Our range has singing toys and rolling toys, but nothing at a supermarket price that does both. We want a seated toy bee for children from three years that drives and steers itself about the floor, sings, flashes its eyes and swings its arms and wings.

1. Volume: 200,000 a year.
2. Cost: aim at 5.00 US dollars ex works, without cells.
3. Size: it must stand upright, in any position of its limbs, in our box of 190 mm high, 160 mm wide and 140 mm deep inside.
4. Mass: at most 400 g with cells.
5. Supply: 4.5 V from ordinary household cells, with at least 6 hours of play on a set. A parent changes them with a screwdriver, and no small part may come loose.
6. Travel: 0.1 to 0.25 m/s on hard indoor floors. At a wall it must get away without help.
7. Limbs: 0.8 to 1.5 beats a second. A child will hold a limb while it runs, and nothing may break.
8. Sound: at least 60 dB at half a metre.
9. Strength, with nothing broken or shed: lifting by a wing tip, 2.8 N; a finger on a wing's edge, 20 N; a pull on a wing, 70 N; a knock on a hand, 17 N; a child leaning on the head, 100 N; a push at the crown, 50 N; a press on an eye, 110 N; both hands squeezed together, 70 N on each.
10. Standards: EN 71-1 and EN 62115.
11. Maker: a toy factory with its own plastics moulding and assembly lines. Suppliers nearby do die casting, stamping, turning, cold heading, wire forming, blow moulding, sewing, printing and circuit boards. Small motors, loudspeakers, connectors and screws come from the trade.

The designer's answer:

**What the floor and the child ask**

At 400 g the toy weighs 3.9 N. Rolling resistance of 5% is 0.2 N, or 2 mN m on a wheel of 20 mm. The harder case is a wall, where the tyres must skid. The child's loads are larger still: 100 N on the head is 25 times the toy's weight. The price leaves little for motors and electronics.

**Getting away from a wall without sensing it**

Two driven wheels with a motor each, a bump switch and a program would steer well, but they add a motor, its driver and a sensor. I choose one motor and a steering turret under the belly. An upright spindle turns a mitre pair in the turret, which drives two tyres. While the toy is free, their grip holds the turret straight. When it is blocked, the spindle carries the turret round until the toy can move off.

This works only if grip cannot lock the turret. The tyres' pull turns it with the wheel's radius, 10 mm. The tyres stand 7.9 mm from the axis, so their grip resists with 7.9 mm at most. More than 10 mm out, one loaded tyre could hold the turret at the wall. The turret leads, and two free wheels trail 40.5 mm behind.

**Finding room for the cells**

At 0.25 A in play, AAA cells of about 1 Ah last 4 hours, which is too short. AA cells of 2 Ah give 8. Three of them flat on the base would lie where the trailing wheels run. Upright behind the gears they would reach 57 mm, where the back slopes in over the wings' pivots. They go into the head, behind a hatch.

The price is a high centre of mass, estimated at 71 mm. With the turret turned across, support is only about 10 mm to each side, so the toy would rock at 8 degrees. A dome under each foot, 54 mm out and 1 mm off the floor, catches it.

**Four limbs from one sliding bar**

Separate cranks and rods for four limbs need many joints. Instead, one crank with a throw of 4 mm slides a yoke across the body, and four pins on the yoke run in slotted levers. The arms' levers are 13 mm long and swing 17 degrees each way (4/13). The wings' are 21 mm long and swing 10 to 11 degrees. One hand goes forward as the other goes back.

**Gearing and torque**

The motor is a bought flat can, 0.7 mN m at 3,350 rpm and 3.9 mN m at stall. Stages of 10:50 and 12:48 give 20:1 at the spindle, 168 rpm and 0.18 m/s. A stage of 24:60 gives 50:1 at the crank, 67 rpm or 1.1 beats a second.

- **Crank:** friction in the limbs is estimated under 5 mN m at each pivot. Through the levers that is 4 × (2 × 5/13 + 2 × 5/21) = 5 mN m at the crank, which has 0.7 × 50 × 0.87³ = 23 mN m.
- **Both together:** limbs and rolling take about 0.3 mN m at the motor (5/33 + 2/13), under half of its rating, so it runs some 12% faster than 3,350 rpm.
- **Turret at a wall:** about 56% of the weight is on the tyres, 2.2 N. At a friction of 1 that asks 22 mN m at most. The spindle stalls at 3.9 × 20 × 0.87² = 59.

Gears are moulded in acetal and PA6, always one against the other, and run in plain moulded bores with grease. Ball bearings would add cost for no gain at 168 rpm.

**A limb held, a hand squeezed**

At stall the crank could push with 128 mN m. A dog clutch under its gear, pressed by a 4 N spring, slips at about 30 mN m. That depends on friction and must be tested.

The clutch cannot help when both hands are squeezed together, because the yoke locks one arm against the other. Each arm sits on a flat shank of 7.6 × 6 mm. 70 N at 45 mm is 3.15 N m, about 53 MPa in shear there. That is too much for acetal, which would stop at 45 N and 34 MPa. The yoke's 4 mm pins see about 60 MPa in bending at 70 N (240 N, 1.6 mm up). A thicker shank would leave less rib round it inside the shoulder ball, so both shoulder levers and the yoke are die-cast in zinc, which shears only at about 200 MPa but adds some 26 g and some cost. The arms' ribs, the shoulder pins and the lid's bosses under them must still be shown to bear 70 N on each hand, and the yoke's greased pins not to seize or wear out in slots of the same metal. Until then the squeeze counts as missed. Against a knock, ribs of both body shells back each hub at a height of 57 mm.

Each wing's tab goes about 9 mm into a socket on its lever, and a 2.2 mm screw from below holds it. 20 N on the outermost edge, 50 mm out, bends the 10 × 4.6 mm tab to about 13 MPa.

**Shells that close round the shoulders**

Blow moulding would make hollow bodies cheaply, but without the bosses, ribs and seats that hold everything here. At this volume injection moulds pay. The shells are ABS, 2 mm thick, which takes tapping screws, glue and colour.

The body parts front from rear on the plane of both shoulder axes, so the shells close round the arms. A left and right split would run down the belly and leave each shoulder hole in one piece. Walls along the pull have draft, and a slide forms each shell's open bottom. The head's square collar is trapped in a deck at the neck. The shoulder balls stand 0.5 mm clear of their holes, too little for a finger.

Each eye lies between two screws, so a press of 110 N puts 55 N on each. At the crown a screw's tube butts on its boss and takes the push there.

**Song, light and leads**

The 23 mm loudspeaker sits behind holes in the back. In an open trunk its front and rear waves would cancel, so a moulded tube of 21 mm bore leads its sound to the holes. Two lamps light clear polycarbonate eyes.

The board lies in the left foot, with a slide switch through the base. Leads to cells, lamps, speaker and motor each have another series of plug, so none fits a wrong socket. All eight leads are pressed into a slit duct ahead of the motor, away from the levers. A resettable fuse that holds 0.9 A sits at the plus contact; the toy draws 0.7 A at most.

**Building it and opening it**

Gearbox, yoke, wing levers and turret are built as one unit and screwed to posts on the base. The arms drop onto their pins. The rear shell, then the head, then the front shell close round them. The wings go in last, and a slot in the base lets a driver reach their screws. The hatch hangs on two rigid toes and one captive screw, and lifts out between the wings.

**Check against the brief**

- **Volume:** moulded, die-cast, headed and stamped pieces suit it, and the factory has these trades in house or nearby. The output isn't shown: mould cavities and line time for 7.8 million screws a year must be worked out.
- **Cost:** not costed, so 5.00 dollars is open until the pieces and the assembly are priced, before moulds are ordered. One motor, no sensor and plain bores serve it; 39 screws and three zinc castings work against it.
- **Size:** met: 170 mm high, 140 wide with the arms straight out, 123 deep with a wing fully back.
- **Mass:** estimated at 375 g: 305 for the pieces, zinc included, and 70 for three cells. Leads, the board's small parts and any heavier cells or shells must fit in the 25 g left. To be weighed.
- **Supply:** 4.5 V met; about 8 hours (2 Ah / 0.25 A), to be tested. One screw opens the hatch, and a washer keeps it captive. That this washer, the tyres, the antennas and the bands stay on when pulled is to be tested.
- **Travel:** 0.18 m/s at the motor's rating and about 0.2 at the light load of play, met. Leaving a wall: to be tested. It may veer by 15 to 80 degrees as it starts, and the foot domes will drag on rugs.
- **Limbs:** 1.1 beats a second at the motor's rating and about 1.25 in play, met. Holding a limb: clutch to be tested.
- **Sound:** estimated at 70 dB, to be tested.
- **Strength:** the hand squeeze is missed: the zinc levers and yoke should bear 70 N, but the arms' ribs, the shoulder pins and the lid's bosses are not shown to. All other loads are to be tested; at 375 g, lifting by a wing tip takes 3.7 N, not 2.8.
- **Standards:** to be tested.

design.py (build123d, millimetres) builds the pieces and their assembly, and ends with product, the parts list, where each made piece names the folder of its shop programs. Its other words: bodies: what moves as one, the first standing still; joins: how the copies of a body hold; joints: a tree, each at 0 in the pose drawn; loops: pins that close a linkage; couples: gears, screws, belts and cables; rolls: how it runs on the floor; cables: drawn only; order: each copy with the way it comes from, and how far; show: about six seconds of the product at work; along: threaded on before the wire is fixed; yearly: how many are made in a year; spec: the ratings, loads, sizes and flows of such a product; turn: leaves its place by turning; drives: what moves each axis. Part 1 of 3:

FILE: design.py
"""A toy bee that rolls on a self-steering turret, sings, flashes its eyes and swings its arms and wings."""

from collections import namedtuple
from functools import cache
from math import acos, asin, atan, atan2, copysign, cos, degrees, hypot, pi, radians, sin, sqrt, tan

from build123d import *


REAR, FRONT = -1, 1
LEFT, RIGHT = -1, 1  # as seen from behind
SIDES = (LEFT, RIGHT)
UP = (Align.CENTER, Align.CENTER, Align.MIN)
DOWN = (Align.CENTER, Align.CENTER, Align.MAX)

# Mouldings
WALL = 2  # shells of head and body
THIN = 1.5  # walls of the mechanism
DRAFT = 1
RIB_DRAFT, TAPER = 0.6, -0.55  # ribs widen to their roots and holes narrow to their floors
SHUT_DRAFT = 3  # the sides of a notch in which cavity and core shut on each other
COVE_R, ROOT_R, BOSS_ROOT_R = 0.75, 0.5, 0.6  # inside corners between two walls, at the roots of ribs, and at those of long bosses
GAP = 0.15  # round covers and inlays
LIP_H, LIP_FROM, LIP_TO, REBATE, LIP_GAP = 1.2, 1.03, 1.97, 0.95, 9.5  # the seam's lip and rebate, measured in from the skin

# Tapping screws: thread, pilot hole, clear hole, boss, well for the head
BIG_D, BIG_PILOT, BIG_CLEAR, BIG_BOSS, BIG_WELL = 2.6, 2.1, 2.9, 5.2, 5.2
SMALL_D, SMALL_PILOT, SMALL_CLEAR, SMALL_BOSS, SMALL_WELL = 2.2, 1.75, 2.5, 4.5, 4.6
SHELL_SCREW_L, WING_SCREW_L, SMALL_SCREW_L = 8, 9.5, 6.5
WELL_FLOOR, WELL_WALL, PILOT_DEPTH, DEEP_PILOT = 1.6, 1.3, 7.5, 12
WASHER_HEAD_D = 7
WELL_MOUTH_R = 0.25  # the wells are rounded where they open to the skin

# Body: height, half width, back, belly
TORSO = [(5, 29, -42, 35), (12, 36.5, -51.5, 37.5), (19, 40, -55.5, 38.4), (26, 40, -56.5, 38.5), (33, 38.5, -54, 38), (41, 36, -48, 36.5), (49, 32.5, -41, 34.5),
         (57, 28.5, -34, 32), (64, 25.5, -28.5, 29.5), (69.5, 24, -24.2, 27.5), (75, 23, -21.2, 25), (80, 22.3, -19.5, 23), (85, 22, -17.5, 22)]
FULLNESS = {REAR: 3.1, FRONT: 2.3}  # 2 would be an ellipse
BODY_SEAM_Y, BODY_BOTTOM, NECK_TOP, LAND = 8, 7, 82, 0.9
THIGH_X, THIGH_Z, THIGH_W, THIGH_H, THIGH_L = 34, 33, 20, 19, {REAR: 23, FRONT: 32}
HIP_X, HIP_Z, HIP_W, HIP_H, HIP_L = 36, 14, 19, 15, {REAR: 21, FRONT: 24}  # blends thigh, foot and trunk
FOOT_X, FOOT_Z, FOOT_W, FOOT_H, FOOT_L = 46, 5, 21, 18, {REAR: 28, FRONT: 38}
FOOT_RIM, FOOT_RIM_H = 0.6, 2.2
FOOT_WELL, THIGH_WELL = (54, 13), (43, 43.5)  # x, z
FOOT_WELL_END = 18
STINGER_Z, STINGER_ROOT_Y, STINGER_TIP_Y, STINGER_TIP_R, STINGER_ANGLE, STINGER_RISE, STINGER_BLEND = 26.5, -50, -65.5, 5, 28, 9, 2
GRILLE_Z, GRILLE_D, BAND_HOLE_D = 71, 1.9, 2.6
GRILLE = [(0, 0), (0, 5.1), *[(s * x, z) for s in SIDES for x, z in ((4.6, 1.7), (9.2, 3.2), (2.9, -3.8), (5.7, -7.4))]]  # a five-rayed star
# The black bands are inlays with wider holes than the shell beneath: upper and lower edge on the skin, front end, the point that the edges lean to, peg (x, z)
UPPER_BAND = ([(0, -23, 71.4), (8.3, -22.7, 71.2), (14.8, -21, 70.3), (19.4, -17.8, 68.5), (22.2, -13.9, 66.7), (24.4, -8, 64.6)],
              [(0, -30.8, 61.2), (10, -30.3, 61), (17.9, -27.5, 59.9), (23.4, -23.3, 57.4), (28.1, -16.6, 53.7), (30.7, -8, 51.2)], -11, (0, 8, 42), (8.5, 66.5))
LOWER_BAND = ([(0, -43, 46.9), (10, -42.8, 46.6), (19.8, -40.7, 45.4), (28.8, -35.6, 41.2), (35.2, -27.8, 33.7), (38.8, -15, 27.4)],
              [(0, -51.4, 36.8), (10, -51.2, 36.6), (20.4, -48.8, 35.7), (30, -42.3, 32.3), (37, -29.1, 25), (39.3, -15, 21)], -19, (0, 12, 10), (14, 41.5))
BAND_SINK, BAND_PROUD, BAND_GLUE, BAND_PEG_D, BAND_RAMP = 0.9, 0.25, 0.05, 2.4, 0.9
BEAD_UP, BEAD_DOWN, BEAD_H = 1.9, 2.3, 0.65  # the beads above and below each band fade out toward the sides
# Neck: the head's square collar and its flange are trapped in the deck that closes the trunk; two screws from the front hold the deck shut
DECK_T, COLLAR_W, COLLAR_END, COLLAR_FLANGE, COLLAR_FLANGE_T, COLLAR_PLAY = 2.4, 20, {REAR: -5, FRONT: 15}, 2.6, 2.4, 0.1
COLLAR_BOTTOM = NECK_TOP - DECK_T - GAP - COLLAR_FLANGE_T
NECK_SCREW, NECK_RIB_T, NECK_RIB_H, NECK_RIB_GAP = (16.7, 78.3), 1.2, 12, 0.5

# Head
HEAD_Z, HEAD_W, HEAD_H, HEAD_L = 115.3, 42.3, 40, {REAR: 35, FRONT: 41}
HEAD_WELLS = [(0, 149.3), (-37, 116), (37, 116)]  # x, z
HATCH = [(0, 145.2), (10, 144.8), (20, 143.1), (27.5, 140.3), (29.9, 137), (32, 129), (33.2, 117), (33, 106), (31.3, 96.5), (28, 90.8), (20, 86.4), (10, 84.7), (0, 84.3)]
HATCH_SCREW_Z, HATCH_SEAT_Y, HATCH_TUBE_D = 89, -17.5, 7.3
RETAINER_D, RETAINER_T = 6, 0.5  # the washer that keeps the hatch's screw captive
HATCH_BOSS_Y = HATCH_SEAT_Y + RETAINER_T
HATCH_NOTCH_W, HATCH_NOTCH_Z = 16.6, 144.5  # the seam is wider over the toes
# Two rigid toes at the top of the hatch slide in under the shell: y, z of the root of their bearing face, its slope, and their sizes
TOE_ROOT, TOE_ANGLE, TOE_L, TOE_T, TOE_W, TOE_STEM, TOE_PLAY = (-19.5, HATCH_NOTCH_Z), 42, 2.2, 1.8, 4.8, 2.4, 0.1
TOE_SPAN, TOE_SIDE_ROOM = 15.6, 0.4  # over both toes, and the room beside each
TOE_WINDOW_Z, HATCH_HEEL, HATCH_TIP = 140, (-22.8, 146), 6  # their window in the ledge; y, z of the line that the hatch tips about, and how far
# Antennae: seat (x, z), lean, ball radius, height of the ball's centre, radius at the rim
LARGE_ANTENNA = ((11.2, 152.8), 15, 10, 7, 8.7)
SMALL_ANTENNA = ((-13, 152.7), -17, 7.7, 4.7, 7.2)
# Face
EYE_X, EYE_Z, EYE_W, EYE_H, EYE_Y, EYE_BULGE = 15, 124, 7, 9, 37.5, 4.5
LENS_Y, LENS_BRIDGE_H, LED_D = 24, 7, 5
LENS_EAR, LENS_EAR_W, LENS_EAR_T = (-7, 10.5), 6.4, 2.4  # each eye lies between two screws, this far from its centre
NOSE_Z, NOSE_Y, NOSE_R = 113, 38.5, 6
SMILE_W, SMILE_Z, SMILE_UPPER, SMILE_LOWER, SMILE_DEPTH = 16, 105, 101, 94, 0.7

# Cell bay for three IEC LR6 (AA) cells
CELL_D, CELL_L, CELL_PITCH, CELL_Y, CELL_Z = 14.3, 50.3, 15, -8, 116
CELL_WAYS = [(-1, RIGHT), (0, LEFT), (1, RIGHT)]  # each cell's row, and the side that its plus end points to
CONTACT_T, CONTACT_L, CONTACT_W, CONTACT_STRIP, DIMPLE_D, DIMPLE_H = 0.3, 14, 9.4, 2.4, 2.2, 0.8
CELL_SPRING_D, CELL_SPRING_WIRE, CELL_SPRING_L, CELL_SPRING_FREE, CELL_SPRING_COILS = 4.8, 0.5, 4.7, 7.7, 4  # 3.8 N on a cell of 49.2, 6.4 N on one of 50.5
CONTACT_FACE = (DIMPLE_H + CELL_L + CELL_SPRING_L) / 2
CONTACT_X = CONTACT_FACE + CONTACT_T
SHOULDER_T, CONTACT_WINDOW = 1.5, 6.1  # only the pip of a cell passes the shoulders at a plus contact, so a reversed cell touches nothing
BAY_W, BAY_H, BAY_FLOOR_Y, BAY_WALL, BAY_END_WALL = 2 * (CONTACT_FACE - SHOULDER_T), 44.8, -0.85, 1.6, 3.2
BAY_RIM_R = 0.5  # the rim that a finger meets when the cells are changed
HATCH_RIB_X, HATCH_RIB_Y, HATCH_RIB_L, DIVIDER_H = 12, -15.5, 34, 3.5
POLE_X, POLE_L, POLE_W, POLE_DEPTH = 19, 6, 1.2, 0.3  # plus and minus in the floor, to EN 62115
RIBBON_W, RIBBON_T, RIBBON_TAIL = 10, 0.15, 22  # it runs under the cells and lifts them out
TAG_L, TAG_W, TAG_HOLE = 5.5, 2.6, 1
CONTACT_BARB = [(10.3, 0), (10.3, 0.25), (10.8, 0.25), (12.3, 0)]  # along each edge, and out from it; it bites into the slot
FUSE_W, FUSE_H, FUSE_T, FUSE_PITCH, FUSE_WIRE, FUSE_LEG = 7.4, 12.2, 3, 5.1, 0.5, 6

# Wings: outline of the right wing in its own plane, from the notch round both lobes
WING = [(31.9, 19.5), (36.7, 28.8), (40.6, 38), (42.6, 46.5), (42.3, 54.8), (39, 61.8), (33.8, 65.2), (27, 65.3), (20, 61.6), (12.4, 53.6), (5.8, 43), (1.3, 30.6), (-0.2, 18),
        (1.3, 8.2), (5.1, 0.4), (12, -5), (21, -8.6), (30.5, -9.4), (41, -7.3), (47.5, -2.3), (50.2, 4.5), (49.2, 10.6), (45.2, 16), (39, 18.6)]
WING_T, WING_NOTCH_R = 1.8, 1.8
WING_EDGE = [(0, -WING_T / 2), (0.08, 0.4), (0.35, 1.5), (0.9, 2.2)]  # the rounded edge: inset, height
WING_RIM = [(3.9, WING_T / 2), (3.5, 1.4), (2.6, 1.45), (1.9, 2.3)]  # the rim's inner side, with its step
WING_MARKS, WING_MARK_D, WING_MARK_DEPTH = [(33.5, 44.5), (12.8, 41), (40.3, 5), (10, 7)], 6.5, 0.1  # ejector marks
WING_ROOT, WING_SWEEP, WING_LEAN = (11.5, -35.8, 53.8), 45, 12
TAB_W, TAB_ANGLE = 10, 32
TAB_T, TAB_MIDDLE = 4.6, -2.7  # it lies behind the blade
TAB_HEEL = -9.5  # its lowest corner is cut off as a lead-in
TAB_TIP, TAB_FULL, TAB_FADE, TAB_GROOVE, TAB_GROOVE_W = -11, 10, 30, 7, 4  # along the tab, which fades out in two ribs on the wing's plain face
# The whole tab bottoms in a four-sided socket of the rocker, and a screw from below holds it there
SOCKET_WALL, SOCKET_END_WALL, SOCKET_PLAY, SOCKET_TOP = 2, 1.2, 0.05, 56.6
SOCKET_WINDOW_V, SOCKET_WINDOW_SLIM = -3.4, 0.15  # the top of the window in its blind end
SOCKET_BEVELS = [((0, -32.9, 53.8), 0, 41), ((16, -31.7, 52), 31, 41)]  # its mouth clears the back through the whole swing: a point of each face, its turn and its lean
WING_SCREW_AT, WING_SCREW_BOSS = (-4.4, -12.2), 5.6  # the seat of its head, in the wing's plane
WING_SLOT, WING_SLOT_REACH = [(-6, -4.4), (6.2, -3.3), (6.2, 2.9), (-6, 3.9)], 9  # the tab's room to swing: corners across and through it
SLOT_BEVEL_FROM, SLOT_BEVEL = (-2.2, -0.5), 75  # along the tab at the top and the bottom of the slot's inner edge, and the bevel's angle to the tab
WING_PIVOT = (15.5, -26)

# Arms, measured out from the shoulder: distance, underside, top, half thickness
SHOULDER_X, SHOULDER_Z, SHOULDER_R, SHOULDER_GAP = 21, 67, 8, 0.5
ARM = [(2, -5.5, 5.5, 4.4), (9, -7, 8, 5.2), (16, -9.3, 10.8, 5.9), (23, -11.3, 12.3, 6.3), (30, -12, 12.8, 6.3), (36, -10.3, 12.4, 5.5), (40, -6, 11, 4), (42, -1.5, 8.5, 2.2)]
FINGERS = [(37.5, 8, 11.6, 4.5), (37, -0.6, 9.2, 4.3), (35, -5.2, 8.8, 4), (31.5, -9.4, 8.2, 3.7)]  # centre, height, half length, radius
ARM_WALL, ARM_SCREW_U, ARM_SCREW_SEAT = 1.6, 28, 2
ARM_PEG_U, ARM_PEG_D, ARM_RIBS, ARM_RIB_T = 12, 2, (-3.5, 2.5), 1.3
SHANK_W, SHANK_T, SHANK_R, SHANK_TOP = 7.6, 6, 1, 70.5
STEADY_Z, STEADY_T, STEADY_X, STEADY_PLAY = 56.9, 1.4, 18.5, 0.3  # ribs of both body shells back up each shoulder against a knock

# Gear train of module 0.5: 10:50 and 12:48 to the spindle, and 24:60 from there to the crank
MODULE, PRESSURE_ANGLE, SHIFT, BACKLASH = 0.5, 20, 0.3, 0.05
PINION_Z, WHEEL_Z, MIDDLE_Z, SPINDLE_Z, DRIVER_Z, CRANK_Z = 10, 50, 12, 48, 24, 60
CENTRES = MODULE * (PINION_Z + WHEEL_Z) / 2  # of both first stages
CRANK_Y, MOTOR_Y = -5, 10
SPINDLE_Y = CRANK_Y + MODULE * (DRIVER_Z + CRANK_Z) / 2
COMPOUND_AT = (sqrt(CENTRES ** 2 - ((SPINDLE_Y - MOTOR_Y) / 2) ** 2), (SPINDLE_Y + MOTOR_Y) / 2)
SHAFT_D, SPINDLE_D, PRESS, RUN = 2, 3, -0.05, 0.1  # every shaft and pin is knurled where it is pressed in, and drawn plain
PRESS_D, RUN_D = SHAFT_D + PRESS, SHAFT_D + RUN  # teeth and plain bearings get a dab of silicone grease
FACE_W, PINION_L, THRUST_H = 2, 5, 0.2
LOW_GEARS_Z0, HIGH_GEARS_Z0, SPINDLE_GEAR_L, GEAR_HUB_D = 25.3, 32.2, 5.2, 4.6
SPINDLE_L, COMPOUND_PIN_L, CRANK_SHAFT_Z0, CRANK_SHAFT_L, AXLE_L = 25, 15, 23.3, 18, 26
# A mitre pair drives the axle at 1:1; its faces are measured from the point where the two axes cross
MITRE_Z, MITRE_MODULE, MITRE_BACKLASH, MITRE_R, MITRE_FRONT, MITRE_WEB, MITRE_BACK, CROWN_HUB_D = 12, 0.8, 0.1, 5.3, 3.3, 5.5, 6.4, 4.2

# Slip clutch and crank: the spring presses with 4 N, and the gear rides over the dog at about 30 mN m
DOG_Z0, DOG_T, DOG_D, DOG_TEETH, DOG_TOOTH_H, DOG_TOOTH_R, DOG_PLAY, DOG_END_PLAY = 25.5, 2.3, 9, 6, 0.7, 2.9, 0.04, 0.3
CRANK_GEAR_Z0 = DOG_Z0 + DOG_T
SPRING_D, SPRING_WIRE, SPRING_L, SPRING_FREE, SPRING_COILS = 4, 0.4, 7, 11.5, 6
CRANK_D, CRANK_COLLAR_D, CRANK_HUB_D, CRANK_TOP, CRANK_BUSH_H, THROW, PIN_D, CRANK_PIN_L = 11.6, 13.4, 5, 42.5, 2, 4, 3, 2
CRANK_ANGLE = 27

# Yoke and levers; the yoke and the arms' levers are die-cast in zinc, for a squeeze of 70 N on both hands
YOKE_Z0, YOKE_T, YOKE_W, YOKE_L, YOKE_RIM, YOKE_HOOD_W, YOKE_HOOD_T = CRANK_TOP + GAP, 3.5, 7, 49, 1.1, 7.2, 2
GUIDE_FROM, GUIDE_TO, SLOT_PLAY, WING_PIN_X, ARM_PIN_D = 8, 17, 0.2, 12, 4
GUIDE_W, GUIDE_WALL = YOKE_W + 0.3, 1.2
LEVER_Z0, LEVER_T, WING_LEVER_W, ARM_LEVER_W = YOKE_Z0 + YOKE_T + 0.2, 3, 6, 9.4
ARM_LEVER_T, ARM_LEVER_BEVEL_W, ARM_LEVER_BEVEL_H = 3.6, 1.2, 2.4  # the bevel of its upper edge clears the sloping flank of the trunk at the end of the stroke
TO_WING_PIN = (WING_PIN_X - WING_PIVOT[0], CRANK_Y - WING_PIVOT[1])
ROCKER_Z0, ROCKER_TOP, ROCKER_D, ROCKER_PLAY = 39, 52.3, 8.4, 0.2
ROCKER_PIN_D, ROCKER_PIN_L, ROCKER_HEAD_D, ROCKER_HEAD_H, ROCKER_SEAT_L = 4, 27.5, 5.6, 1.2, 4.5
ROCKER_PIN_Z0 = ROCKER_TOP + ROCKER_PLAY - ROCKER_PIN_L
SHOULDER_PIN_D, SHOULDER_PIN_L, SHOULDER_PIN_Z0, SHOULDER_HUB_D, SHOULDER_HUB_Z0, SHOULDER_BOSS_D = 3, 30, 38, 9.6, 44.5, 6.6

# Gearbox
TRAY_Z0, LID_Z0 = 23.5, 37
TRAY_FLOOR, LID_TOP = TRAY_Z0 + THIN, LID_Z0 + THIN
TRAY_ROOMS = [((0, CRANK_Y), 32.6), ((0, SPINDLE_Y), 26.4), (COMPOUND_AT, 27.4)]  # a round room for each wheel: centre, diameter
TRAY_EARS = [((-19, 22.5), TRAY_ROOMS[1]), ((33, 13), TRAY_ROOMS[2]), *[((s * 24, -12), TRAY_ROOMS[0]) for s in SIDES]]  # each screw, and the room that its ear stands out from
TRAY_SCREWS = [at for at, _ in TRAY_EARS]
EAR_W, EAR_RIB_T, EAR_RIB_H, EAR_SEAT, EAR_SEAT_D = 8, 1.2, 7, 1, 7.2  # the two front ears have a seat that locates the gearbox on its posts
TOWER_TIE_W = 7.4  # over the two ribs to each rocker's pin
LID_SCREWS, LID_EAR_D = [(-15, 12.5), (28.5, 5), (0, -23.5)], 6.4
# The compound gear's pin locates the lid, and one peg, in a slot that points at that pin, keeps it from turning. The rockers' pins pass it with room
LID_PEG, LID_PEG_D, LID_PEG_L, LID_SLOT_L, LID_PIN_ROOM = (-18, 0), 2, 2.5, 2.6, 0.3
DUCT_Y, DUCT_D, DUCT_WALL, DUCT_SLIT, DUCT_TOP = 22.6, 4.8, 1.2, 1.3, 58  # all leads are pressed into it, on the far side of the motor from the levers
MOTOR_D, MOTOR_FLATS, MOTOR_L, MOTOR_BOSS_D, MOTOR_BOSS_H, MOTOR_END_H, MOTOR_SHAFT_L, MOTOR_HOLES, MOTOR_TABS = 20.4, 15.4, 25.1, 6.15, 1.6, 2.1, 7.5, 12.4, 15.2
MOTOR_TORQUE, MOTOR_STALL, MOTOR_RPM, MESH_EFFICIENCY = 0.0007, 0.0039, 3350, 0.87  # N m at 4.5 V

# Turret, wheels and base. The turret leads and the idlers trail. It runs on the steel spindle and has 1 mm of room all round.
# The tyres stand 7.9 from its axis and their pull turns it with a lever of 10, so that it swivels however they are loaded
WHEEL_D, WHEEL_W, WHEEL_BOSS_H, RIM_D, TYRE_W, TYRE_STRETCH, HUB_D = 20, 3.9, 0.3, 16.4, 2.9, 0.45, 4.6
AXLE_Z, WHEEL_X = WHEEL_D / 2, MITRE_BACK + WHEEL_W  # the wheels butt on the crown gear's hub
SPINDLE_FLOAT, AXLE_FLOAT, WHEEL_ROOM = 0.08, 0.2, 0.45  # the axle floats so far each way; the room beside each wheel in its window
BEARING_X, BEARING_W = WHEEL_X + WHEEL_BOSS_H + AXLE_FLOAT, 3.8
TURRET_R, TURRET_WALL, TURRET_Z0, TURRET_DECK, TURRET_HUB_D, TURRET_THRUST_D, TURRET_SCREW_Y, TURRET_SPIGOT = 15.5, 1.3, 2.2, 21, 6.2, 7.4, 11, 1.2
IDLER_X, IDLER_Y, IDLER_D, IDLER_W, IDLER_PIN_L, IDLER_HOLE_D, CHEEK_T = 20.5, -24.5, 18, 4.6, 10, 1.98, 2.2
SKID_X, SKID_Y, SKID_D, SKID_Z0 = 54, 22, 13, 1  # a dome under each foot, just clear of the floor, keeps the toy from rocking
BASE_T, WELL_R, WELL_T, WELL_TOP, BASE_BOSS_Z = 2.2, 16.65, 1.6, 18, 9.2
BASE_Z0 = BODY_BOTTOM - BASE_T
POST_CORE_D, POST_CORE_TOP = 2.3, 14
BASE_SCREW_X, BASE_SCREW_Y = 45, {REAR: -9, FRONT: 35}
BASE_RIB_T, BASE_RIB_H, BASE_TAIL_Y, BASE_TAIL_ANGLE = 1.6, 10, -41.5, 20
WING_ACCESS_Y, WING_ACCESS_L, WING_ACCESS_W = -37.9, 13.4, 6.6  # a driver reaches both wing screws through it

# Electrics
BOARD_W, BOARD_L, BOARD_R, BOARD_T, BOARD_AT, BOARD_Z0 = 31, 23, 3, 1.6, (-35, 9.6), 10.7  # it lies along the left foot
BOARD_HOLES, BOARD_HOLE_D, BOARD_RESTS = [(-12.2, -8), (12.2, -8)], 2.4, [(-7.6, 10.3), (7.6, 10.3)]
SWITCH_Y = -6.5  # on the board
SWITCH_L, SWITCH_W, SWITCH_H, SWITCH_LEVER, SWITCH_LEVER_X, SWITCH_LEVER_Y, SWITCH_TRAVEL, SWITCH_PITCH, SWITCH_HOLE = 8.5, 3.7, 3.5, 4, 2, 1.5, 2, 2.5, 0.9
# Each pair of leads has a series of plug to itself, so that none fits another's socket.
# Its place along the board; pitch, hole and pin; the socket's size, and its middle from the pins; the height of the plug in it
Connector = namedtuple("Connector", "x pitch hole pin width depth height middle top")
CONNECTORS = {"cells": Connector(-10.5, 2.5, 1, 0.64, 7.4, 5.75, 7, -0.5, 9.8),  # JST XH
              "lamps": Connector(-3, 1.25, 0.5, 0.3, 4.25, 3.2, 4.2, 0.45, 5.7),  # Molex PicoBlade
              "speaker": Connector(3.8, 1.5, 0.73, 0.5, 4.5, 3.5, 4.5, -0.45, 5.6),  # JST ZH
              "motor": Connector(11.4, 2, 0.75, 0.5, 5.9, 4.5, 6, -0.55, 8)}  # JST PH
SOCKETS_Y, SOCKET_SHROUD, SOCKET_FLOOR, SOCKET_PIN_L = 7.5, 0.5, 1.2, 3.2
SPEAKER_D = 23  # outside diameter
SPEAKER_H = 5  # depth over all
SPEAKER_RIM = 1.6  # width of the gasket on the rim
SPEAKER_RIM_H = 0.6  # gasket thickness
SPEAKER_TRAY = 2.6  # basket depth, rim to floor
SPEAKER_FLOOR = 18  # diameter of the basket's floor
SPEAKER_CUP = 11  # magnet cup diameter
SPEAKER_VENT = 1.8  # vents in the floor
SPEAKER_Y, SPEAKER_Z, SPEAKER_SEAT_H, CLAMP_SCREW_X, CLAMP_W = -13, 67.7, 9.8, 14.7, 5.4
# A closed tube takes the speaker's gasket and leads its sound to the grille. It stands a little high, clear of the rockers, and is tied to the deck
SOUND_BORE, SOUND_WALL, SOUND_Z, SOUND_TIE_W = 21.2, 1.1, SPEAKER_Z + 0.3, 12
SOUND_GROOVE_D = GRILLE_D + 0.2  # the tube bulges round the grille's two outer holes
PAD_L, PAD_T, PAD_SQUEEZE = 10, 2, 0.3  # foam between clamp and magnet, drawn at its free thickness
CLAMP_Y = SPEAKER_Y + SPEAKER_H + PAD_T * (1 - PAD_SQUEEZE)


# ---------------------------------------------------------------- shared shapes

def peg(d, start, end, draft=RIB_DRAFT):
    """A round post or hole that is d across at start and widens by the draft toward end."""
    way = Vector(end) - Vector(start)
    plane = Plane(start, z_dir=way)
    if not draft:
        return Solid.make_cylinder(d / 2, way.length, plane)
    return Solid.make_cone(d / 2, d / 2 + way.length * tan(radians(draft)), way.length, plane)


def peg_y(d, at, y0, y1, draft=RIB_DRAFT):
    return peg(d, (at[0], y0, at[1]), (at[0], y1, at[1]), draft)


def peg_z(d, at, z0, z1, draft=RIB_DRAFT):
    return peg(d, (*at, z0), (*at, z1), draft)


def room(x=(-200, 200), y=(-200, 200), z=(-200, 200)):
    """All that lies between the given limits."""
    low, high = zip(sorted(x), sorted(y), sorted(z))
    return Solid.make_box(*(b - a for a, b in zip(low, high)), Plane(low))


def rib(width, height, start, end, x_dir=(1, 0, 0), draft=RIB_DRAFT, corner=0):
    """A rectangular rib or pocket that has its size at start and widens by the draft toward end."""
    way = Vector(end) - Vector(start)
    grow = way.length * tan(radians(draft))
    with BuildPart() as part:
        for at, more in ((start, 0), (end, grow)):
            with BuildSketch(Plane(at, x_dir=x_dir, z_dir=way)):
                if corner:
                    RectangleRounded(width + 2 * more, height + 2 * more, corner + more)
                else:
                    Rectangle(width + 2 * more, height + 2 * more)
        loft(ruled=True)
    return part.solid()


def web(start, end, thickness, foot, top, aside=0.0):
    """An upright rib between two places in plan, or so far to the left of that line."""
    run = Vector(end) - Vector(start)
    middle = Vector(start) + run / 2 + Vector(-run.Y, run.X).normalized() * aside
    return rib(run.length, thickness, middle + (0, 0, top), middle + (0, 0, foot), x_dir=run)


def inside_corners(part, within=None):
    """The edges at which two faces meet in a sharp hollow corner; with a shape, only those whose middle lies in it."""
    seen, corners = {}, []
    for face in part.faces():
        for edge in face.edges():
            first = seen.setdefault(edge, face)
            if first != face and edge.length > 0.01 and (within is None or within.is_inside(edge @ 0.5)):
                a, b = first.normal_at(edge @ 0.5), face.normal_at(edge @ 0.5)
                if a.get_angle(b) > 30 and a.cross(b).dot(edge % 0.5) > 0:
                    corners.append(edge)
    return corners


def round_roots(part, feature, radius=ROOT_R):
    """Rounds the corners in which a rib or boss meets what it stands on."""
    fillet([edge for edge in inside_corners(part) if edge.length > 2 * WALL and feature.is_inside(edge @ 0.5, 1e-3)], radius)


def handed(shape, hand):
    return shape if hand == RIGHT else mirror(shape, Plane.YZ, mode=Mode.PRIVATE)


def egg(centre, width, length, height, inset=0.0):
    """An ellipsoid with these half axes along x, y and z."""
    ball = Solid.make_sphere(1, Plane((0, 0, 0), x_dir=(0, 0, -1), z_dir=(0, 1, 0)))
    stretch = Matrix([[width - inset, 0, 0, centre[0]], [0, length - inset, 0, centre[1]], [0, 0, height - inset, centre[2]], [0, 0, 0, 1]])
    return ball.transform_geometry(stretch)


def mirrored(half):
    """The whole of a symmetric curve, from the half that starts on the centre line."""
    return [(-x, *rest) for x, *rest in half[:0:-1]] + list(half)


def beside(points, by, closed=False):
    """The points of a parallel curve, to the left of the given one."""
    last, moved = len(points) - 1, []
    for k, (x, y) in enumerate(points):
        a, b = (points[k - 1], points[(k + 1) % (last + 1)]) if closed else (points[max(k - 1, 0)], points[min(k + 1, last)])
        run = hypot(b[0] - a[0], b[1] - a[1])
        moved.append((x - by * (b[1] - a[1]) / run, y + by * (b[0] - a[0]) / run))
    return moved


def lip(solids, y, toward, height):
    """The section of these solids at a seam, drawn out past it."""
    faces = [f for s in solids for f in (s & Face.make_rect(400, 400, Plane.XZ.offset(-y))).faces()]
    with BuildPart() as part:
        for face in faces:
            extrude(face, height, dir=(0, toward, 0))
    return part.part


def lip_gaps(wells, y):
    """The lip is left out where the tube of a well stands against the wall."""
    return [peg_y(2 * LIP_GAP, at, y + 1, y - 2 * LIP_H, 0) for at in wells]


def screw_well(at, floor_y, from_y):
    """The well for a screw's head in a rear shell, and the hole through its floor."""
    return [peg_y(BIG_WELL, at, floor_y - WELL_FLOOR, from_y, 0.55), peg_y(BIG_CLEAR, at, floor_y + 1, floor_y - WELL_FLOOR - 1, 0)]


def mouths(shell, wells):
    """The edges where the wells at these places open to the skin."""
    on_well = lambda point, x, z: abs(hypot(point.X - x, point.Z - z) - BIG_WELL / 2) < WELL_WALL / 3
    return [edge for edge in shell.edges().filter_by(GeomType.BSPLINE) for at in wells if all(on_well(edge @ t, *at) for t in (0, 0.3, 0.7))]


def well_tube(at, floor_y, from_y):
    return peg_y(BIG_WELL + 2 * WELL_WALL, at, floor_y, from_y)


# ---------------------------------------------------------------- the skin

@cache
def torso(side, inset=0.0):
    """The rear or front of the trunk, a little past the seam."""
    def point(row, angle):
        z, width, back, belly = TORSO[row]
        c, s, n = cos(radians(angle)), sin(radians(angle)), FULLNESS[side]
        reach = (abs(c) ** n + abs(s) ** n) ** (-1 / n)
        depth = abs((back if side == REAR else belly) - BODY_SEAM_Y) * reach * s
        return Vector((width - depth * tan(radians(DRAFT))) * reach * c, BODY_SEAM_Y + side * depth, z)

    def shifted(row, angle):
        along = (point(row, angle + 1) - point(row, angle - 1)).normalized()
        outward = Vector(along.Y, -along.X) * side
        rise = point(min(row + 1, len(TORSO) - 1), angle) - point(max(row - 1, 0), angle)
        return point(row, angle) - outward * inset * hypot(1, rise.dot(outward) / rise.Z)

    sections = []
    for row in range(len(TORSO)):
        points = [shifted(row, angle) for angle in range(-10, 191, 10)]
        sections.append(Wire([Edge.make_spline(points, parameters=list(range(len(points)))), Edge.make_line(points[-1], points[0])]))
    return Solid.make_loft(sections)


def thigh(hand, side, inset=0.0):
    return egg((hand * THIGH_X, BODY_SEAM_Y, THIGH_Z), THIGH_W, THIGH_L[side], THIGH_H, inset)


def hip(hand, side, inset=0.0):
    return egg((hand * HIP_X, BODY_SEAM_Y, HIP_Z), HIP_W, HIP_L[side], HIP_H, inset)


def foot(hand, side, inset=0.0):
    return egg((hand * FOOT_X, BODY_SEAM_Y, FOOT_Z), FOOT_W, FOOT_L[side], FOOT_H, inset)


def stinger(inset=0.0):
    slope = radians(STINGER_ANGLE)
    r, centre = STINGER_TIP_R - inset, STINGER_TIP_Y + STINGER_TIP_R
    root_y = STINGER_ROOT_Y + 2 * inset
    with BuildPart() as part:
        with BuildSketch(Plane.XY.offset(STINGER_Z)):
            with BuildLine():
                tip = CenterArc((0, centre), r, -90, 90 - STINGER_ANGLE)
                Polyline(tip @ 1, (r / cos(slope) + (root_y - centre) * tan(slope), root_y), (0, root_y), tip @ 0)
            make_face()
        revolve(axis=Axis((0, 0, STINGER_Z), (0, 1, 0)))
    return part.solid().rotate(Axis((0, TORSO[3][2], STINGER_Z), (-1, 0, 0)), STINGER_RISE)


def limbs(side, inset):
    return [torso(side, inset), *(limb(hand, side, inset) for hand in SIDES for limb in (thigh, foot, hip))]


def between(side, low, high, past=0.0):
    """What lies between two heights on one side of the body's seam; both faces are drafted away from it."""
    with BuildPart() as part:
        with BuildSketch(Plane.YZ):
            ends = [(BODY_SEAM_Y + side * run, run * tan(radians(RIB_DRAFT))) for run in (-past, 90)]
            Polygon(*[(y, low + rise) for y, rise in ends], *[(y, high - rise) for y, rise in ends[::-1]], align=None)
        extrude(amount=100, both=True)
    return part.solid()


@cache
def figure(side, inset=0.0, past=0.0):
    """Trunk, legs and stinger as one solid, on one side of the seam; a hollow runs past the open ends."""
    with BuildPart() as part:
        for limb in limbs(side, inset):
            add(limb)
        if side == REAR:
            add(stinger(inset))
        if side == REAR and not inset:
            fillet(part.edges(Select.NEW), STINGER_BLEND)
        add(between(side, BODY_BOTTOM - past / 2, NECK_TOP + past, past), mode=Mode.INTERSECT)
    return part.part


def sole(side, more, z0, z1):
    """The outline of both feet on one side of the seam."""
    with BuildPart() as part:
        with BuildSketch(Plane.XY.offset(z0)):
            with Locations(*[(hand * FOOT_X, BODY_SEAM_Y) for hand in SIDES]):
                Ellipse(FOOT_W + more, FOOT_L[side] + more)
        extrude(amount=z1 - z0)
        add(room(y=(BODY_SEAM_Y, side * 200)), mode=Mode.INTERSECT)
    return part.part


def floor_plan(limb, z0, z1):
    """The outline of a limb at the bottom of the body."""
    outline = (limb & Face.make_rect(200, 200, Plane.XY.offset(BODY_BOTTOM))).face()
    return Solid.extrude(Pos(0, 0, z0 - BODY_BOTTOM) * outline, (0, 0, z1 - z0))


def under(edge, raised, ray, depths):
    """All that lies under an edge across the back, raised a little. Its face runs along the ray through each point."""
    points = mirrored(edge)
    points = [Vector(x, y, z) for (_, y, _), (x, z) in zip(points, beside([(x, z) for x, _, z in points], raised))]
    sections = []
    for y in depths:
        curve = [point + ray(point) * (y - point.Y) / ray(point).Y for point in points]
        corners = [(x, y, z) for x, z in ((160 - y, curve[-1].Z), (160 - y, y - 40), (y - 160, y - 40), (y - 160, curve[0].Z))]
        sections.append(Wire([Edge.make_spline(curve, parameters=list(range(len(curve)))), *Wire.make_polygon([curve[-1], *corners, curve[0]], close=False).edges()]))
    return Solid.make_loft(sections, ruled=True)


def band_field(band, up, down, end, square):
    """A strip across the back, larger than the band by so much. Each edge stands square to the skin, or runs along the mould's pull with draft."""
    upper, lower, end_y, apex, _ = band
    rays = [(lambda point: point - Vector(apex)) if is_square else (lambda point: Vector(0, 1, tan(radians(2 * DRAFT)))) for is_square in square]
    return under(upper, up, rays[0], (end_y + end, -58)) - under(lower, -down, rays[1], (end_y + end + 1, -60))


def band_recess(band, more=0.0):
    """Its upper wall is square to the skin; the lower one is a ramp that the mould can leave."""
    return band_field(band, GAP + more, BAND_RAMP + more, GAP + more, (True, False))


def antenna_place(antenna):
    (x, z), lean, *_ = antenna
    return Location((x, 0, z), (0, lean, 0))


@cache
def skull(side, inset=0.0):
    """The ball of the head, with a flat seat for each antenna."""
    with BuildPart() as part:
        add(egg((0, 0, HEAD_Z), HEAD_W, HEAD_L[side], HEAD_H, inset))
        for antenna in (LARGE_ANTENNA, SMALL_ANTENNA):
            with Locations(antenna_place(antenna) * Location((0, 0, -inset), (-side * DRAFT, 0, 0))):
                Box(26, 26, 5, align=UP, mode=Mode.SUBTRACT)
    return part.solid()


def hatch_field(more):
    """A cone from the head's centre through the hatch's outline, so that the edges stand square to the skin."""
    bearings = []
    for x, z in mirrored(HATCH)[1:]:
        off = Vector(x, z - HEAD_Z)
        depth = HEAD_L[REAR] * sqrt(1 - (off.X / HEAD_W) ** 2 - (off.Y / HEAD_H) ** 2)
        bearings.append(tuple(off.normalized() * HEAD_H * atan2(off.length, depth))[:2])
    rays = [Vector(at).normalized() * tan(hypot(*at) / HEAD_H) for at in beside(bearings, more, closed=True)]
    sections = [Edge.make_spline([(ray.X * depth, -depth, HEAD_Z + ray.Y * depth) for ray in rays], periodic=True, parameters=list(range(len(rays) + 1))) for depth in (4, 40)]
    return Solid.make_loft([Wire([section]) for section in sections], ruled=True)


def collar(side, more, low, high):
    """One head shell's share of the neck's square, larger by so much, between two heights."""
    end, z = COLLAR_END[side] + side * more, (low + high) / 2
    return rib(COLLAR_W + 2 * more, high - low, (0, 0, z), (0, end, z), draft=-RIB_DRAFT)


def collar_bore(side):
    """The leads' way through the collar, which narrows away from the seam."""
    low, high = COLLAR_BOTTOM - 1, NECK_TOP + 2 * WALL
    z = (low + high) / 2
    return rib(COLLAR_W - 2 * WALL, high - low, (0, 0, z), (0, COLLAR_END[side] - side * WALL, z), draft=-SHUT_DRAFT)


def chin(side, inset=0.0):
    """All that lies above the head's flat underside, which is drafted away from the seam."""
    return Location((0, 0, NECK_TOP + inset), (side * RIB_DRAFT, 0, 0)) * room(z=(0, 200))


# ---------------------------------------------------------------- body

def wing_plane(hand):
    """The middle plane of a wing at the middle of its stroke; its z is the rimmed face."""
    sweep, lean = radians(WING_SWEEP), radians(WING_LEAN)
    x, y, z = WING_ROOT
    return Plane((hand * x, y, z), x_dir=(cos(sweep), -hand * sin(sweep), 0), z_dir=(-hand * sin(sweep) * cos(lean), -cos(sweep) * cos(lean), sin(lean)))


def on_tab():
    """The tab's place in the right wing: x along it, y across it."""
    return Location((0, 0, TAB_MIDDLE), (0, 0, TAB_ANGLE))


def wing_slot(hand, more=0.0):
    """The slot runs along the tab. Behind its mouth it is also open straight ahead, for the mould."""
    corners = [(y + copysign(more, y), z + copysign(more, z)) for y, z in WING_SLOT]
    place = wing_plane(RIGHT).location * on_tab()
    with BuildPart() as slot:
        with BuildSketch(Plane(place * Plane.YZ.location)):
            Polygon(*corners, align=None)
        extrude(amount=WING_SLOT_REACH, both=True)
        edges = [Axis.X.located(place * Pos(0, *corner)) for corner in corners]
        mouth = [min((point for point, _ in torso(REAR, GAP).find_intersection_points(edge)), key=lambda point: (point - edge.position).length) for edge in edges]
        inside = [point + (point - place.position) * tan(radians(2 * DRAFT)) + way * 2.5 * WALL for point in mouth for way in (Vector(0, 1, 0), -edges[0].direction)]
        ConvexPolyhedron(mouth + inside, align=None)
    return handed(slot.solid(), hand)


def slot_bevel(hand):
    """The wedge that bevels the inner edge of a wing's slot; it runs out below."""
    top, bottom = (Vector(x, *corner) for x, corner in zip(SLOT_BEVEL_FROM, WING_SLOT[2:]))
    out, along, down = Vector(cos(radians(SLOT_BEVEL)), 0, sin(radians(SLOT_BEVEL))) * TAB_T, Vector(TAB_T, 0, 0), Vector(0, -TAB_T / 2, 0)
    wedge = ConvexPolyhedron([top, bottom, top + out, bottom + out + down, top + along, bottom + along, top + along + out, bottom + along + out + down], mode=Mode.PRIVATE)
    return handed(wing_plane(RIGHT).location * on_tab() * wedge.solid(), hand)


def shoulder_holes(more=0.0):
    return peg(2 * (SHOULDER_R + SHOULDER_GAP + more), (-40, BODY_SEAM_Y, SHOULDER_Z), (40, BODY_SEAM_Y, SHOULDER_Z), 0)


def hub_rooms(side):
    """The room in which each shoulder's hub turns, from under its rib up into the shoulder hole. It runs on straight past the seam."""
    low, high = STEADY_Z - WALL, SHOULDER_Z - SHOULDER_R + WALL
    with BuildPart() as rooms:
        with BuildSketch(Plane.XY.offset(low)):
            for hand in SIDES:
                SlotCenterPoint((hand * SHOULDER_X, BODY_SEAM_Y - side * WALL), (hand * SHOULDER_X, BODY_SEAM_Y), SHOULDER_HUB_D + 2 * STEADY_PLAY)
        extrude(amount=high - low)
    return rooms.part


def body_wells():
    """Each screw of the body: its place, where the two shells meet, and the limb that it lies in."""
    return [((hand * x, z), meet, limb, hand) for hand in SIDES for (x, z), meet, limb in ((FOOT_WELL, FOOT_WELL_END, foot), (THIGH_WELL, BODY_SEAM_Y, thigh))]


def base_screws(side):
    return [(hand * BASE_SCREW_X, BASE_SCREW_Y[side]) for hand in SIDES]


def deck_opening(side):
    """It holds the collar by its corners, and widens toward the seam."""
    z = NECK_TOP - DECK_T / 2
    return rib(COLLAR_W + 2 * COLLAR_PLAY, 2 * DECK_T, (0, COLLAR_END[side] + side * COLLAR_PLAY, z), (0, BODY_SEAM_Y - side, z), draft=SHUT_DRAFT)


def neck_screws():
    return [(hand * NECK_SCREW[0], NECK_SCREW[1]) for hand in SIDES]


def neck_boss(side, d, at):
    """A boss or tube under the deck, tied to the side wall."""
    x, z = at[0] + copysign(d / 2, at[0]), at[1] + THIN / 2
    tie = rib(d, d / 2 + THIN, (x, BODY_SEAM_Y, z), (x, side * 30, z))
    return (peg_y(d, at, BODY_SEAM_Y, side * 30) + tie) & torso(side, WALL * 0.55) & room(z=(0, NECK_TOP - DECK_T / 2))


def body_half(side):
    """What both body shells have: wall, flared feet, seam, shoulder holes with their ribs, the neck's deck and bosses for the base."""
    with BuildPart() as shell:
        add(figure(side))
        add(sole(side, FOOT_RIM, 0, NECK_TOP) & between(side, BODY_BOTTOM, BODY_BOTTOM + FOOT_RIM_H))
        add(figure(side, WALL, 1), mode=Mode.SUBTRACT)
        add(floor_plan(torso(side, LAND), 0, BODY_BOTTOM + 2 * WALL), mode=Mode.SUBTRACT)
        for hand in SIDES:
            x = hand * (STEADY_X + 10)
            steady = rib(20, STEADY_T, (x, BODY_SEAM_Y, STEADY_Z), (x, side * 45, STEADY_Z)) & torso(side, WALL * 0.45)
            add(steady - hub_rooms(side))
            round_roots(shell, steady, COVE_R)
        if side == REAR:
            add(lip(limbs(side, REBATE), BODY_SEAM_Y, REAR, LIP_H + GAP), mode=Mode.SUBTRACT)
        else:
            ring = lip(limbs(side, LIP_FROM), BODY_SEAM_Y, REAR, LIP_H) - lip(limbs(side, LIP_TO), BODY_SEAM_Y, REAR, LIP_H)
            add(ring.cut(*lip_gaps([at for at, *_ in body_wells()], BODY_SEAM_Y)) & room(z=(BODY_BOTTOM + 1, SHOULDER_Z)))
        add(shoulder_holes(), mode=Mode.SUBTRACT)
        add(hub_rooms(side), mode=Mode.SUBTRACT)
        deck = rib(3 * COLLAR_W, 2 * DECK_T, (0, BODY_SEAM_Y, NECK_TOP), (0, side * 40, NECK_TOP))
        add((deck & torso(side, WALL * 0.4) & between(side, 0, NECK_TOP)) - deck_opening(side))
        round_roots(shell, deck, COVE_R)
        for hand, at in zip(SIDES, base_screws(side)):
            boss = peg_z(BIG_BOSS, at, BASE_BOSS_Z, FOOT_Z + FOOT_H)
            add(boss & foot(hand, side, WALL / 2))
            if side == FRONT:  # the rear bosses stand in the crease of the hip
                round_roots(shell, boss)
            add(peg_z(BIG_PILOT, at, BASE_BOSS_Z, BASE_BOSS_Z + PILOT_DEPTH - 0.4, TAPER), mode=Mode.SUBTRACT)
    return shell.part


def band_pegs(band):
    x, z = band[4]
    return [(hand * x, z) for hand in SIDES]


def make_rear_body():
    with BuildPart() as shell:
        add(body_half(REAR))
        for band in (UPPER_BAND, LOWER_BAND):
            beads = band_field(band, BEAD_UP, BEAD_DOWN, -3, (False, True))
            add((beads & Pos(0, -BEAD_H, 0) * torso(REAR)) - torso(REAR, WALL * 0.75))
            add(band_recess(band) - torso(REAR, BAND_SINK), mode=Mode.SUBTRACT)
            add([peg_y(BAND_PEG_D + 0.1, at, -15, -60, 0) for at in band_pegs(band)], mode=Mode.SUBTRACT)
        add([cut(hand) for hand in SIDES for cut in (wing_slot, slot_bevel)], mode=Mode.SUBTRACT)
        with BuildPart(mode=Mode.PRIVATE) as seat:  # the speaker's seat, its tube to the grille and the bosses for its clamp
            centre, tube, tie_z = (0, SPEAKER_Z), (0, SOUND_Z), NECK_TOP - DECK_T - SOUND_WALL
            outer_holes = [(x, GRILLE_Z + z) for x, z in (min(GRILLE), max(GRILLE))]
            add(peg_y(SPEAKER_D + 2.6, centre, SPEAKER_Y + 2, -36))
            add([peg_y(SMALL_BOSS, (hand * CLAMP_SCREW_X, SPEAKER_Z), CLAMP_Y, -30) for hand in SIDES])
            add(peg_y(SPEAKER_D + 0.2, centre, SPEAKER_Y, 0, 0), mode=Mode.SUBTRACT)
            add(rib(2 * SPEAKER_D, SPEAKER_SEAT_H, (0, 0, SPEAKER_Z), (0, -40, SPEAKER_Z)), mode=Mode.INTERSECT)  # a cheek on each side centres the speaker
            add(peg_y(SOUND_BORE + 2 * SOUND_WALL, tube, SPEAKER_Y, -36))
            add([peg_y(SOUND_GROOVE_D + 2 * SOUND_WALL, at, SPEAKER_Y, -36) for at in outer_holes])
            add(rib(SOUND_TIE_W, 2 * WALL, (0, SPEAKER_Y, tie_z), (0, -36, tie_z)))
            add(peg_y(SOUND_BORE, tube, SPEAKER_Y, -40, -RIB_DRAFT), mode=Mode.SUBTRACT)
            add(torso(REAR, WALL * 0.75), mode=Mode.INTERSECT)
        add(seat.part)
        off_wall = torso(REAR, WALL * 1.5) & room(x=(-SPEAKER_D / 2, SPEAKER_D / 2))
        round_roots(shell, (seat.part & room(y=(-200, SPEAKER_Y - 1))) - off_wall)
        add([peg_y(SOUND_GROOVE_D, at, -21, SPEAKER_Y) & torso(REAR, WALL * 0.75) for at in outer_holes], mode=Mode.SUBTRACT)
        add([peg_y(GRILLE_D, (x, GRILLE_Z + z), -15, -40, 0) for x, z in GRILLE], mode=Mode.SUBTRACT)
        add([peg_y(SMALL_PILOT, (hand * CLAMP_SCREW_X, SPEAKER_Z), CLAMP_Y, CLAMP_Y - 5.7, TAPER) for hand in SIDES], mode=Mode.SUBTRACT)
        for at in neck_screws():
            add(boss := neck_boss(REAR, SMALL_BOSS, at))
            round_roots(shell, boss)
            add(peg_y(SMALL_PILOT, at, BODY_SEAM_Y, BODY_SEAM_Y - PILOT_DEPTH, TAPER), mode=Mode.SUBTRACT)
        for at, meet, limb, hand in body_wells():
            add(well_tube(at, meet, -30) & limb(hand, REAR, WALL / 2))
            round_roots(shell, well_tube(at, meet, -30), COVE_R)
            add(screw_well(at, meet, -22 if limb is foot else -12), mode=Mode.SUBTRACT)
        fillet(mouths(shell, [at for at, *_ in body_wells()]), WELL_MOUTH_R)
    return shell.part


def make_front_body():
    with BuildPart() as shell:
        add(body_half(FRONT))
        for at, meet, limb, hand in body_wells():
            add(peg_y(BIG_BOSS, at, meet, 50) & limb(hand, FRONT, WALL / 2))
            round_roots(shell, peg_y(BIG_BOSS, at, meet, 50), BOSS_ROOT_R)
            add(peg_y(BIG_PILOT, at, meet, meet + DEEP_PILOT, TAPER), mode=Mode.SUBTRACT)
        for at in neck_screws():
            add(boss := neck_boss(FRONT, SMALL_WELL + 2.2, at))
            round_roots(shell, boss)
            add([peg_y(SMALL_WELL, at, BODY_SEAM_Y + WELL_FLOOR, 30, 0.55), peg_y(SMALL_CLEAR, at, BODY_SEAM_Y, 30, 0)], mode=Mode.SUBTRACT)
    return shell.part


def band(which):
    with BuildPart() as inlay:
        add(band_field(which, 0, 0, 0, (True, True)) & torso(REAR, -BAND_PROUD))
        add(torso(REAR, BAND_SINK - BAND_GLUE), mode=Mode.SUBTRACT)
        for at in band_pegs(which):
            add((peg_y(BAND_PEG_D, at, -15, -60, 0) & torso(REAR, BAND_SINK / 3)) - torso(REAR, WALL + 0.5))
        if which is UPPER_BAND:
            add([peg_y(BAND_HOLE_D, (x, GRILLE_Z + z), -15, -40, 0) for x, z in GRILLE if z <= 0], mode=Mode.SUBTRACT)
    return inlay.part


def make_upper_band():
    return band(UPPER_BAND)


def make_lower_band():
    return band(LOWER_BAND)


# ---------------------------------------------------------------- head

def bay(more=0.0, more_x=0.0):
    """The cell bay; with more, its outside."""
    floor = (0, BAY_FLOOR_Y + more, CELL_Z)
    return rib(BAY_W + 2 * more_x, BAY_H + 2 * more, floor, (0, -40, CELL_Z), corner=1.5 + more)

def cell_troughs():
    """The bay less the dividers between its cells, rounded all round its floor."""
    with BuildPart() as troughs:
        add(bay())
        for z in (CELL_Z - CELL_PITCH / 2, CELL_Z + CELL_PITCH / 2):
            add(rib(BAY_W + 1, 1, (0, BAY_FLOOR_Y - DIVIDER_H + 1, z), (0, BAY_FLOOR_Y + 1, z)), mode=Mode.SUBTRACT)
        fillet(troughs.edges().group_by(Axis.Y)[-1], COVE_R)
    return troughs.part


def contact_seats():
    """Each contact's end of the bay, its height, and how many cells it touches."""
    return [(hand, CELL_Z + hand * lift * CELL_PITCH, cells) for hand in SIDES for lift, cells in ((1, 1), (-0.5, 2))]


def contact_width(cells):
    return CONTACT_W + (cells - 1) * CELL_PITCH


def pads(cells):
    """Where the cells' axes meet a contact's plate."""
    return [(CONTACT_L + CELL_Y - BAY_FLOOR_Y, (k - (cells - 1) / 2) * CELL_PITCH) for k in range(cells)]


def contact_slots():
    """At each end of each cell: a slot for the contact's pad, and a window for the cell's pip or for its spring."""
    cuts = []
    for row, _ in CELL_WAYS:
        z = CELL_Z + row * CELL_PITCH
        for hand in SIDES:
            x = hand * (CONTACT_X - CONTACT_T / 2)
            cuts += [rib(width, height, (at, BAY_FLOOR_Y, z), (at, -26, z), draft=0.5) for at, width, height in ((x, CONTACT_T, CONTACT_W + 0.2), (x - hand, 2, CONTACT_WINDOW))]
    for hand, z, cells in contact_seats():
        x = hand * (CONTACT_X - CONTACT_T / 2)
        if cells == 1:  # the tag's way through the floor
            cuts.append(room(x=(x - hand * 0.8, x + hand * 0.2), y=(-2, 2), z=(z - TAG_W / 2 - GAP, z + TAG_W / 2 + GAP)))
        else:  # the bridge's way over the wall between two slots
            cuts.append(rib(2.4, CELL_PITCH, (x - hand, BAY_FLOOR_Y - CONTACT_L + CONTACT_STRIP + GAP, z), (x - hand, -26, z), draft=0.5))
    return cuts


def pole_marks():
    with BuildPart() as marks:
        with BuildSketch(Plane.XZ.offset(-BAY_FLOOR_Y)):
            for row, plus in CELL_WAYS:
                with Locations(*[(hand * POLE_X, CELL_Z + row * CELL_PITCH) for hand in SIDES]):
                    Rectangle(POLE_L, POLE_W)
                with Locations((plus * POLE_X, CELL_Z + row * CELL_PITCH)):
                    Rectangle(POLE_W, POLE_L)
        extrude(amount=-POLE_DEPTH)
    return marks.part


def antenna_notches(side, more=0.0):
    with BuildPart() as notch:
        with BuildSketch():
            SlotCenterPoint((0, -side * WALL), (0, 0), SMALL_BOSS + 2 * (GAP + more))
        extrude(amount=2 * WALL, both=True)
    return [antenna_place(antenna) * notch.solid() for antenna in (LARGE_ANTENNA, SMALL_ANTENNA)]


def head_half(side):
    """What both head shells have: wall, seam, the neck's collar with its ribs, and the notches for the antennae."""
    floor = NECK_TOP + WALL
    rib_y = BAY_FLOOR_Y + BAY_WALL + NECK_RIB_GAP if side == FRONT else -NECK_RIB_GAP  # the front ribs stop short of the cell bay, which stands past the seam
    with BuildPart() as shell:
        add(skull(side) & room(y=(0, side * 200)) & chin(side))
        add([collar(side, 0, COLLAR_BOTTOM + 1, floor), collar(side, COLLAR_FLANGE, COLLAR_BOTTOM, COLLAR_BOTTOM + COLLAR_FLANGE_T)])
        add(skull(side, WALL) & room(z=(floor, 200)) & chin(side, WALL + GAP), mode=Mode.SUBTRACT)
        for hand in SIDES:
            x, z = hand * (COLLAR_W - WALL) / 2, floor - 1 + NECK_RIB_H / 2
            brace = rib(NECK_RIB_T, NECK_RIB_H, (x, rib_y, z), (x, side * 50, z))
            add(brace & skull(side, WALL * 0.55))
            round_roots(shell, brace)
        if side == REAR:
            add(lip([skull(side, REBATE)], 0, REAR, LIP_H + GAP) & room(z=(floor + 1, 200)), mode=Mode.SUBTRACT)
        else:
            ring = lip([skull(side, LIP_FROM)], 0, REAR, LIP_H) - lip([skull(side, LIP_TO)], 0, REAR, LIP_H)
            add(ring.cut(*lip_gaps(HEAD_WELLS, 0)) & room(z=(floor + 1 + GAP, 200)))
        add(collar_bore(side), mode=Mode.SUBTRACT)
        add(antenna_notches(side), mode=Mode.SUBTRACT)
    return shell.part


def toe(hand, more=0.0):
    """A toe of the hatch; with more, its room under the shell."""
    along, root = Vector(cos(radians(TOE_ANGLE)), sin(radians(TOE_ANGLE))), Vector(TOE_ROOT)
    down = Vector(along.Y, -along.X)
    top, tip = root - down * more, root - down * more + along * (TOE_L + 4 * more)
    heel = tip + down * (TOE_T + 10 * more)
    low = HATCH_NOTCH_Z - TOE_STEM
    with BuildPart() as part:
        with BuildSketch(Plane.YZ.offset(hand * (TOE_SPAN - TOE_W) / 2)):
            Polygon(top, (top.X, low), heel - along * (heel.Y - low) / along.Y, heel, tip, align=None)
        extrude(amount=TOE_W / 2 + (TOE_SIDE_ROOM if more else 0), both=True)
    return part.solid()


def toe_stem(low, more=0.0):
    """What carries both toes, down to this height; with more, its window in the ledge."""
    z = (low + HATCH_NOTCH_Z + more) / 2
    return rib(TOE_SPAN + 4 * more, HATCH_NOTCH_Z + more - low, (0, TOE_ROOT[0] + 30 * more, z), (0, -30, z), draft=0.5)


def hatch_notch():
    """The wide seam at the top of the hatch, through which the mould reaches its toes."""
    return rib(HATCH_NOTCH_W, 6, (0, TOE_ROOT[0], HATCH_NOTCH_Z + 3), (0, -30, HATCH_NOTCH_Z + 3), draft=0.5)


def screw_recess(more, y):
    """The recess for the hatch's screw tube. It is open to the bay, so that the loosened hatch lifts out between the wings."""
    d, z = HATCH_TUBE_D + 2 * more, HATCH_SCREW_Z + HATCH_TUBE_D / 2
    return rib(d, d + HATCH_TUBE_D, (0, y, z), (0, -40, z), corner=d / 2 - 0.1)


def make_rear_head():
    screw = (0, HATCH_SCREW_Z)
    with BuildPart() as shell:
        add(head_half(REAR))
        with BuildPart(mode=Mode.PRIVATE) as inside:  # the hatch's ledge, the cell bay, the tubes of the wells and a pad over the toes
            add(hatch_field(BAY_WALL) - skull(REAR, 2 * WALL))
            add(bay(BAY_WALL, BAY_END_WALL))
            add(rib(BIG_BOSS, BIG_BOSS + 2, (0, HATCH_BOSS_Y + PILOT_DEPTH + 1, HATCH_SCREW_Z + 1), (0, -30, HATCH_SCREW_Z + 1), corner=BIG_BOSS / 2 - 0.5))
            add(screw_recess(1.2, HATCH_BOSS_Y + THIN))
            add([well_tube(at, 0, -30) for at in HEAD_WELLS])
            add(rib(HATCH_NOTCH_W + 3, 2 * WALL, (0, TOE_ROOT[0] + TOE_L, HATCH_NOTCH_Z + WALL), (0, -30, HATCH_NOTCH_Z + WALL)))
            add(skull(REAR, WALL * 0.75), mode=Mode.INTERSECT)
        add(inside.part)
        round_roots(shell, bay(BAY_WALL, BAY_END_WALL) & room(x=(-COLLAR_W / 2 - WALL, COLLAR_W / 2 + WALL), z=(NECK_TOP, CELL_Z - CELL_PITCH)))
        add(hatch_field(0) - skull(REAR, WALL + 0.1), mode=Mode.SUBTRACT)
        add([toe_stem(TOE_WINDOW_Z, TOE_PLAY), *(toe(hand, TOE_PLAY) for hand in SIDES)], mode=Mode.SUBTRACT)
        add(cell_troughs(), mode=Mode.SUBTRACT)
        mouth = bay(GAP, GAP) - skull(REAR, 2 * WALL)
        fillet([edge for edge in shell.edges() if mouth.is_inside(edge @ 0.5)], BAY_RIM_R)
        add(rib(RIBBON_W + 1, BAY_H - 0.1, (0, BAY_FLOOR_Y + RIBBON_T, CELL_Z), (0, BAY_FLOOR_Y - DIVIDER_H, CELL_Z)), mode=Mode.SUBTRACT)  # the ribbon's channel
        add([*contact_slots(), pole_marks()], mode=Mode.SUBTRACT)
        add(screw_recess(GAP, HATCH_BOSS_Y), mode=Mode.SUBTRACT)
        add(peg_y(BIG_PILOT, screw, HATCH_BOSS_Y - 1, HATCH_BOSS_Y + PILOT_DEPTH - 0.4, TAPER), mode=Mode.SUBTRACT)
        for at in HEAD_WELLS:
            add(screw_well(at, 0, -30), mode=Mode.SUBTRACT)
        fillet(mouths(shell, HEAD_WELLS), WELL_MOUTH_R)
    return shell.part


def make_hatch():
    screw = (0, HATCH_SCREW_Z)
    with BuildPart() as hatch:
        add(skull(REAR) & hatch_field(-GAP))
        add(skull(REAR, WALL), mode=Mode.SUBTRACT)
        with BuildPart(mode=Mode.PRIVATE) as inside:  # screw well, ribs over the cells and the stem of the toes
            add(peg_y(HATCH_TUBE_D, screw, HATCH_SEAT_Y, -40))
            add([rib(1, HATCH_RIB_L, (hand * HATCH_RIB_X, HATCH_RIB_Y, CELL_Z), (hand * HATCH_RIB_X, -40, CELL_Z)) for hand in SIDES])
            add(toe_stem(HATCH_NOTCH_Z - TOE_STEM))
            add(skull(REAR, WALL / 4), mode=Mode.INTERSECT)
        add(inside.part)
        add(hatch_notch(), mode=Mode.SUBTRACT)
        add([toe(hand) for hand in SIDES])
        add(screw_well(screw, HATCH_SEAT_Y, -40), mode=Mode.SUBTRACT)
        fillet(mouths(hatch, [screw]), WELL_MOUTH_R)
    return hatch.part
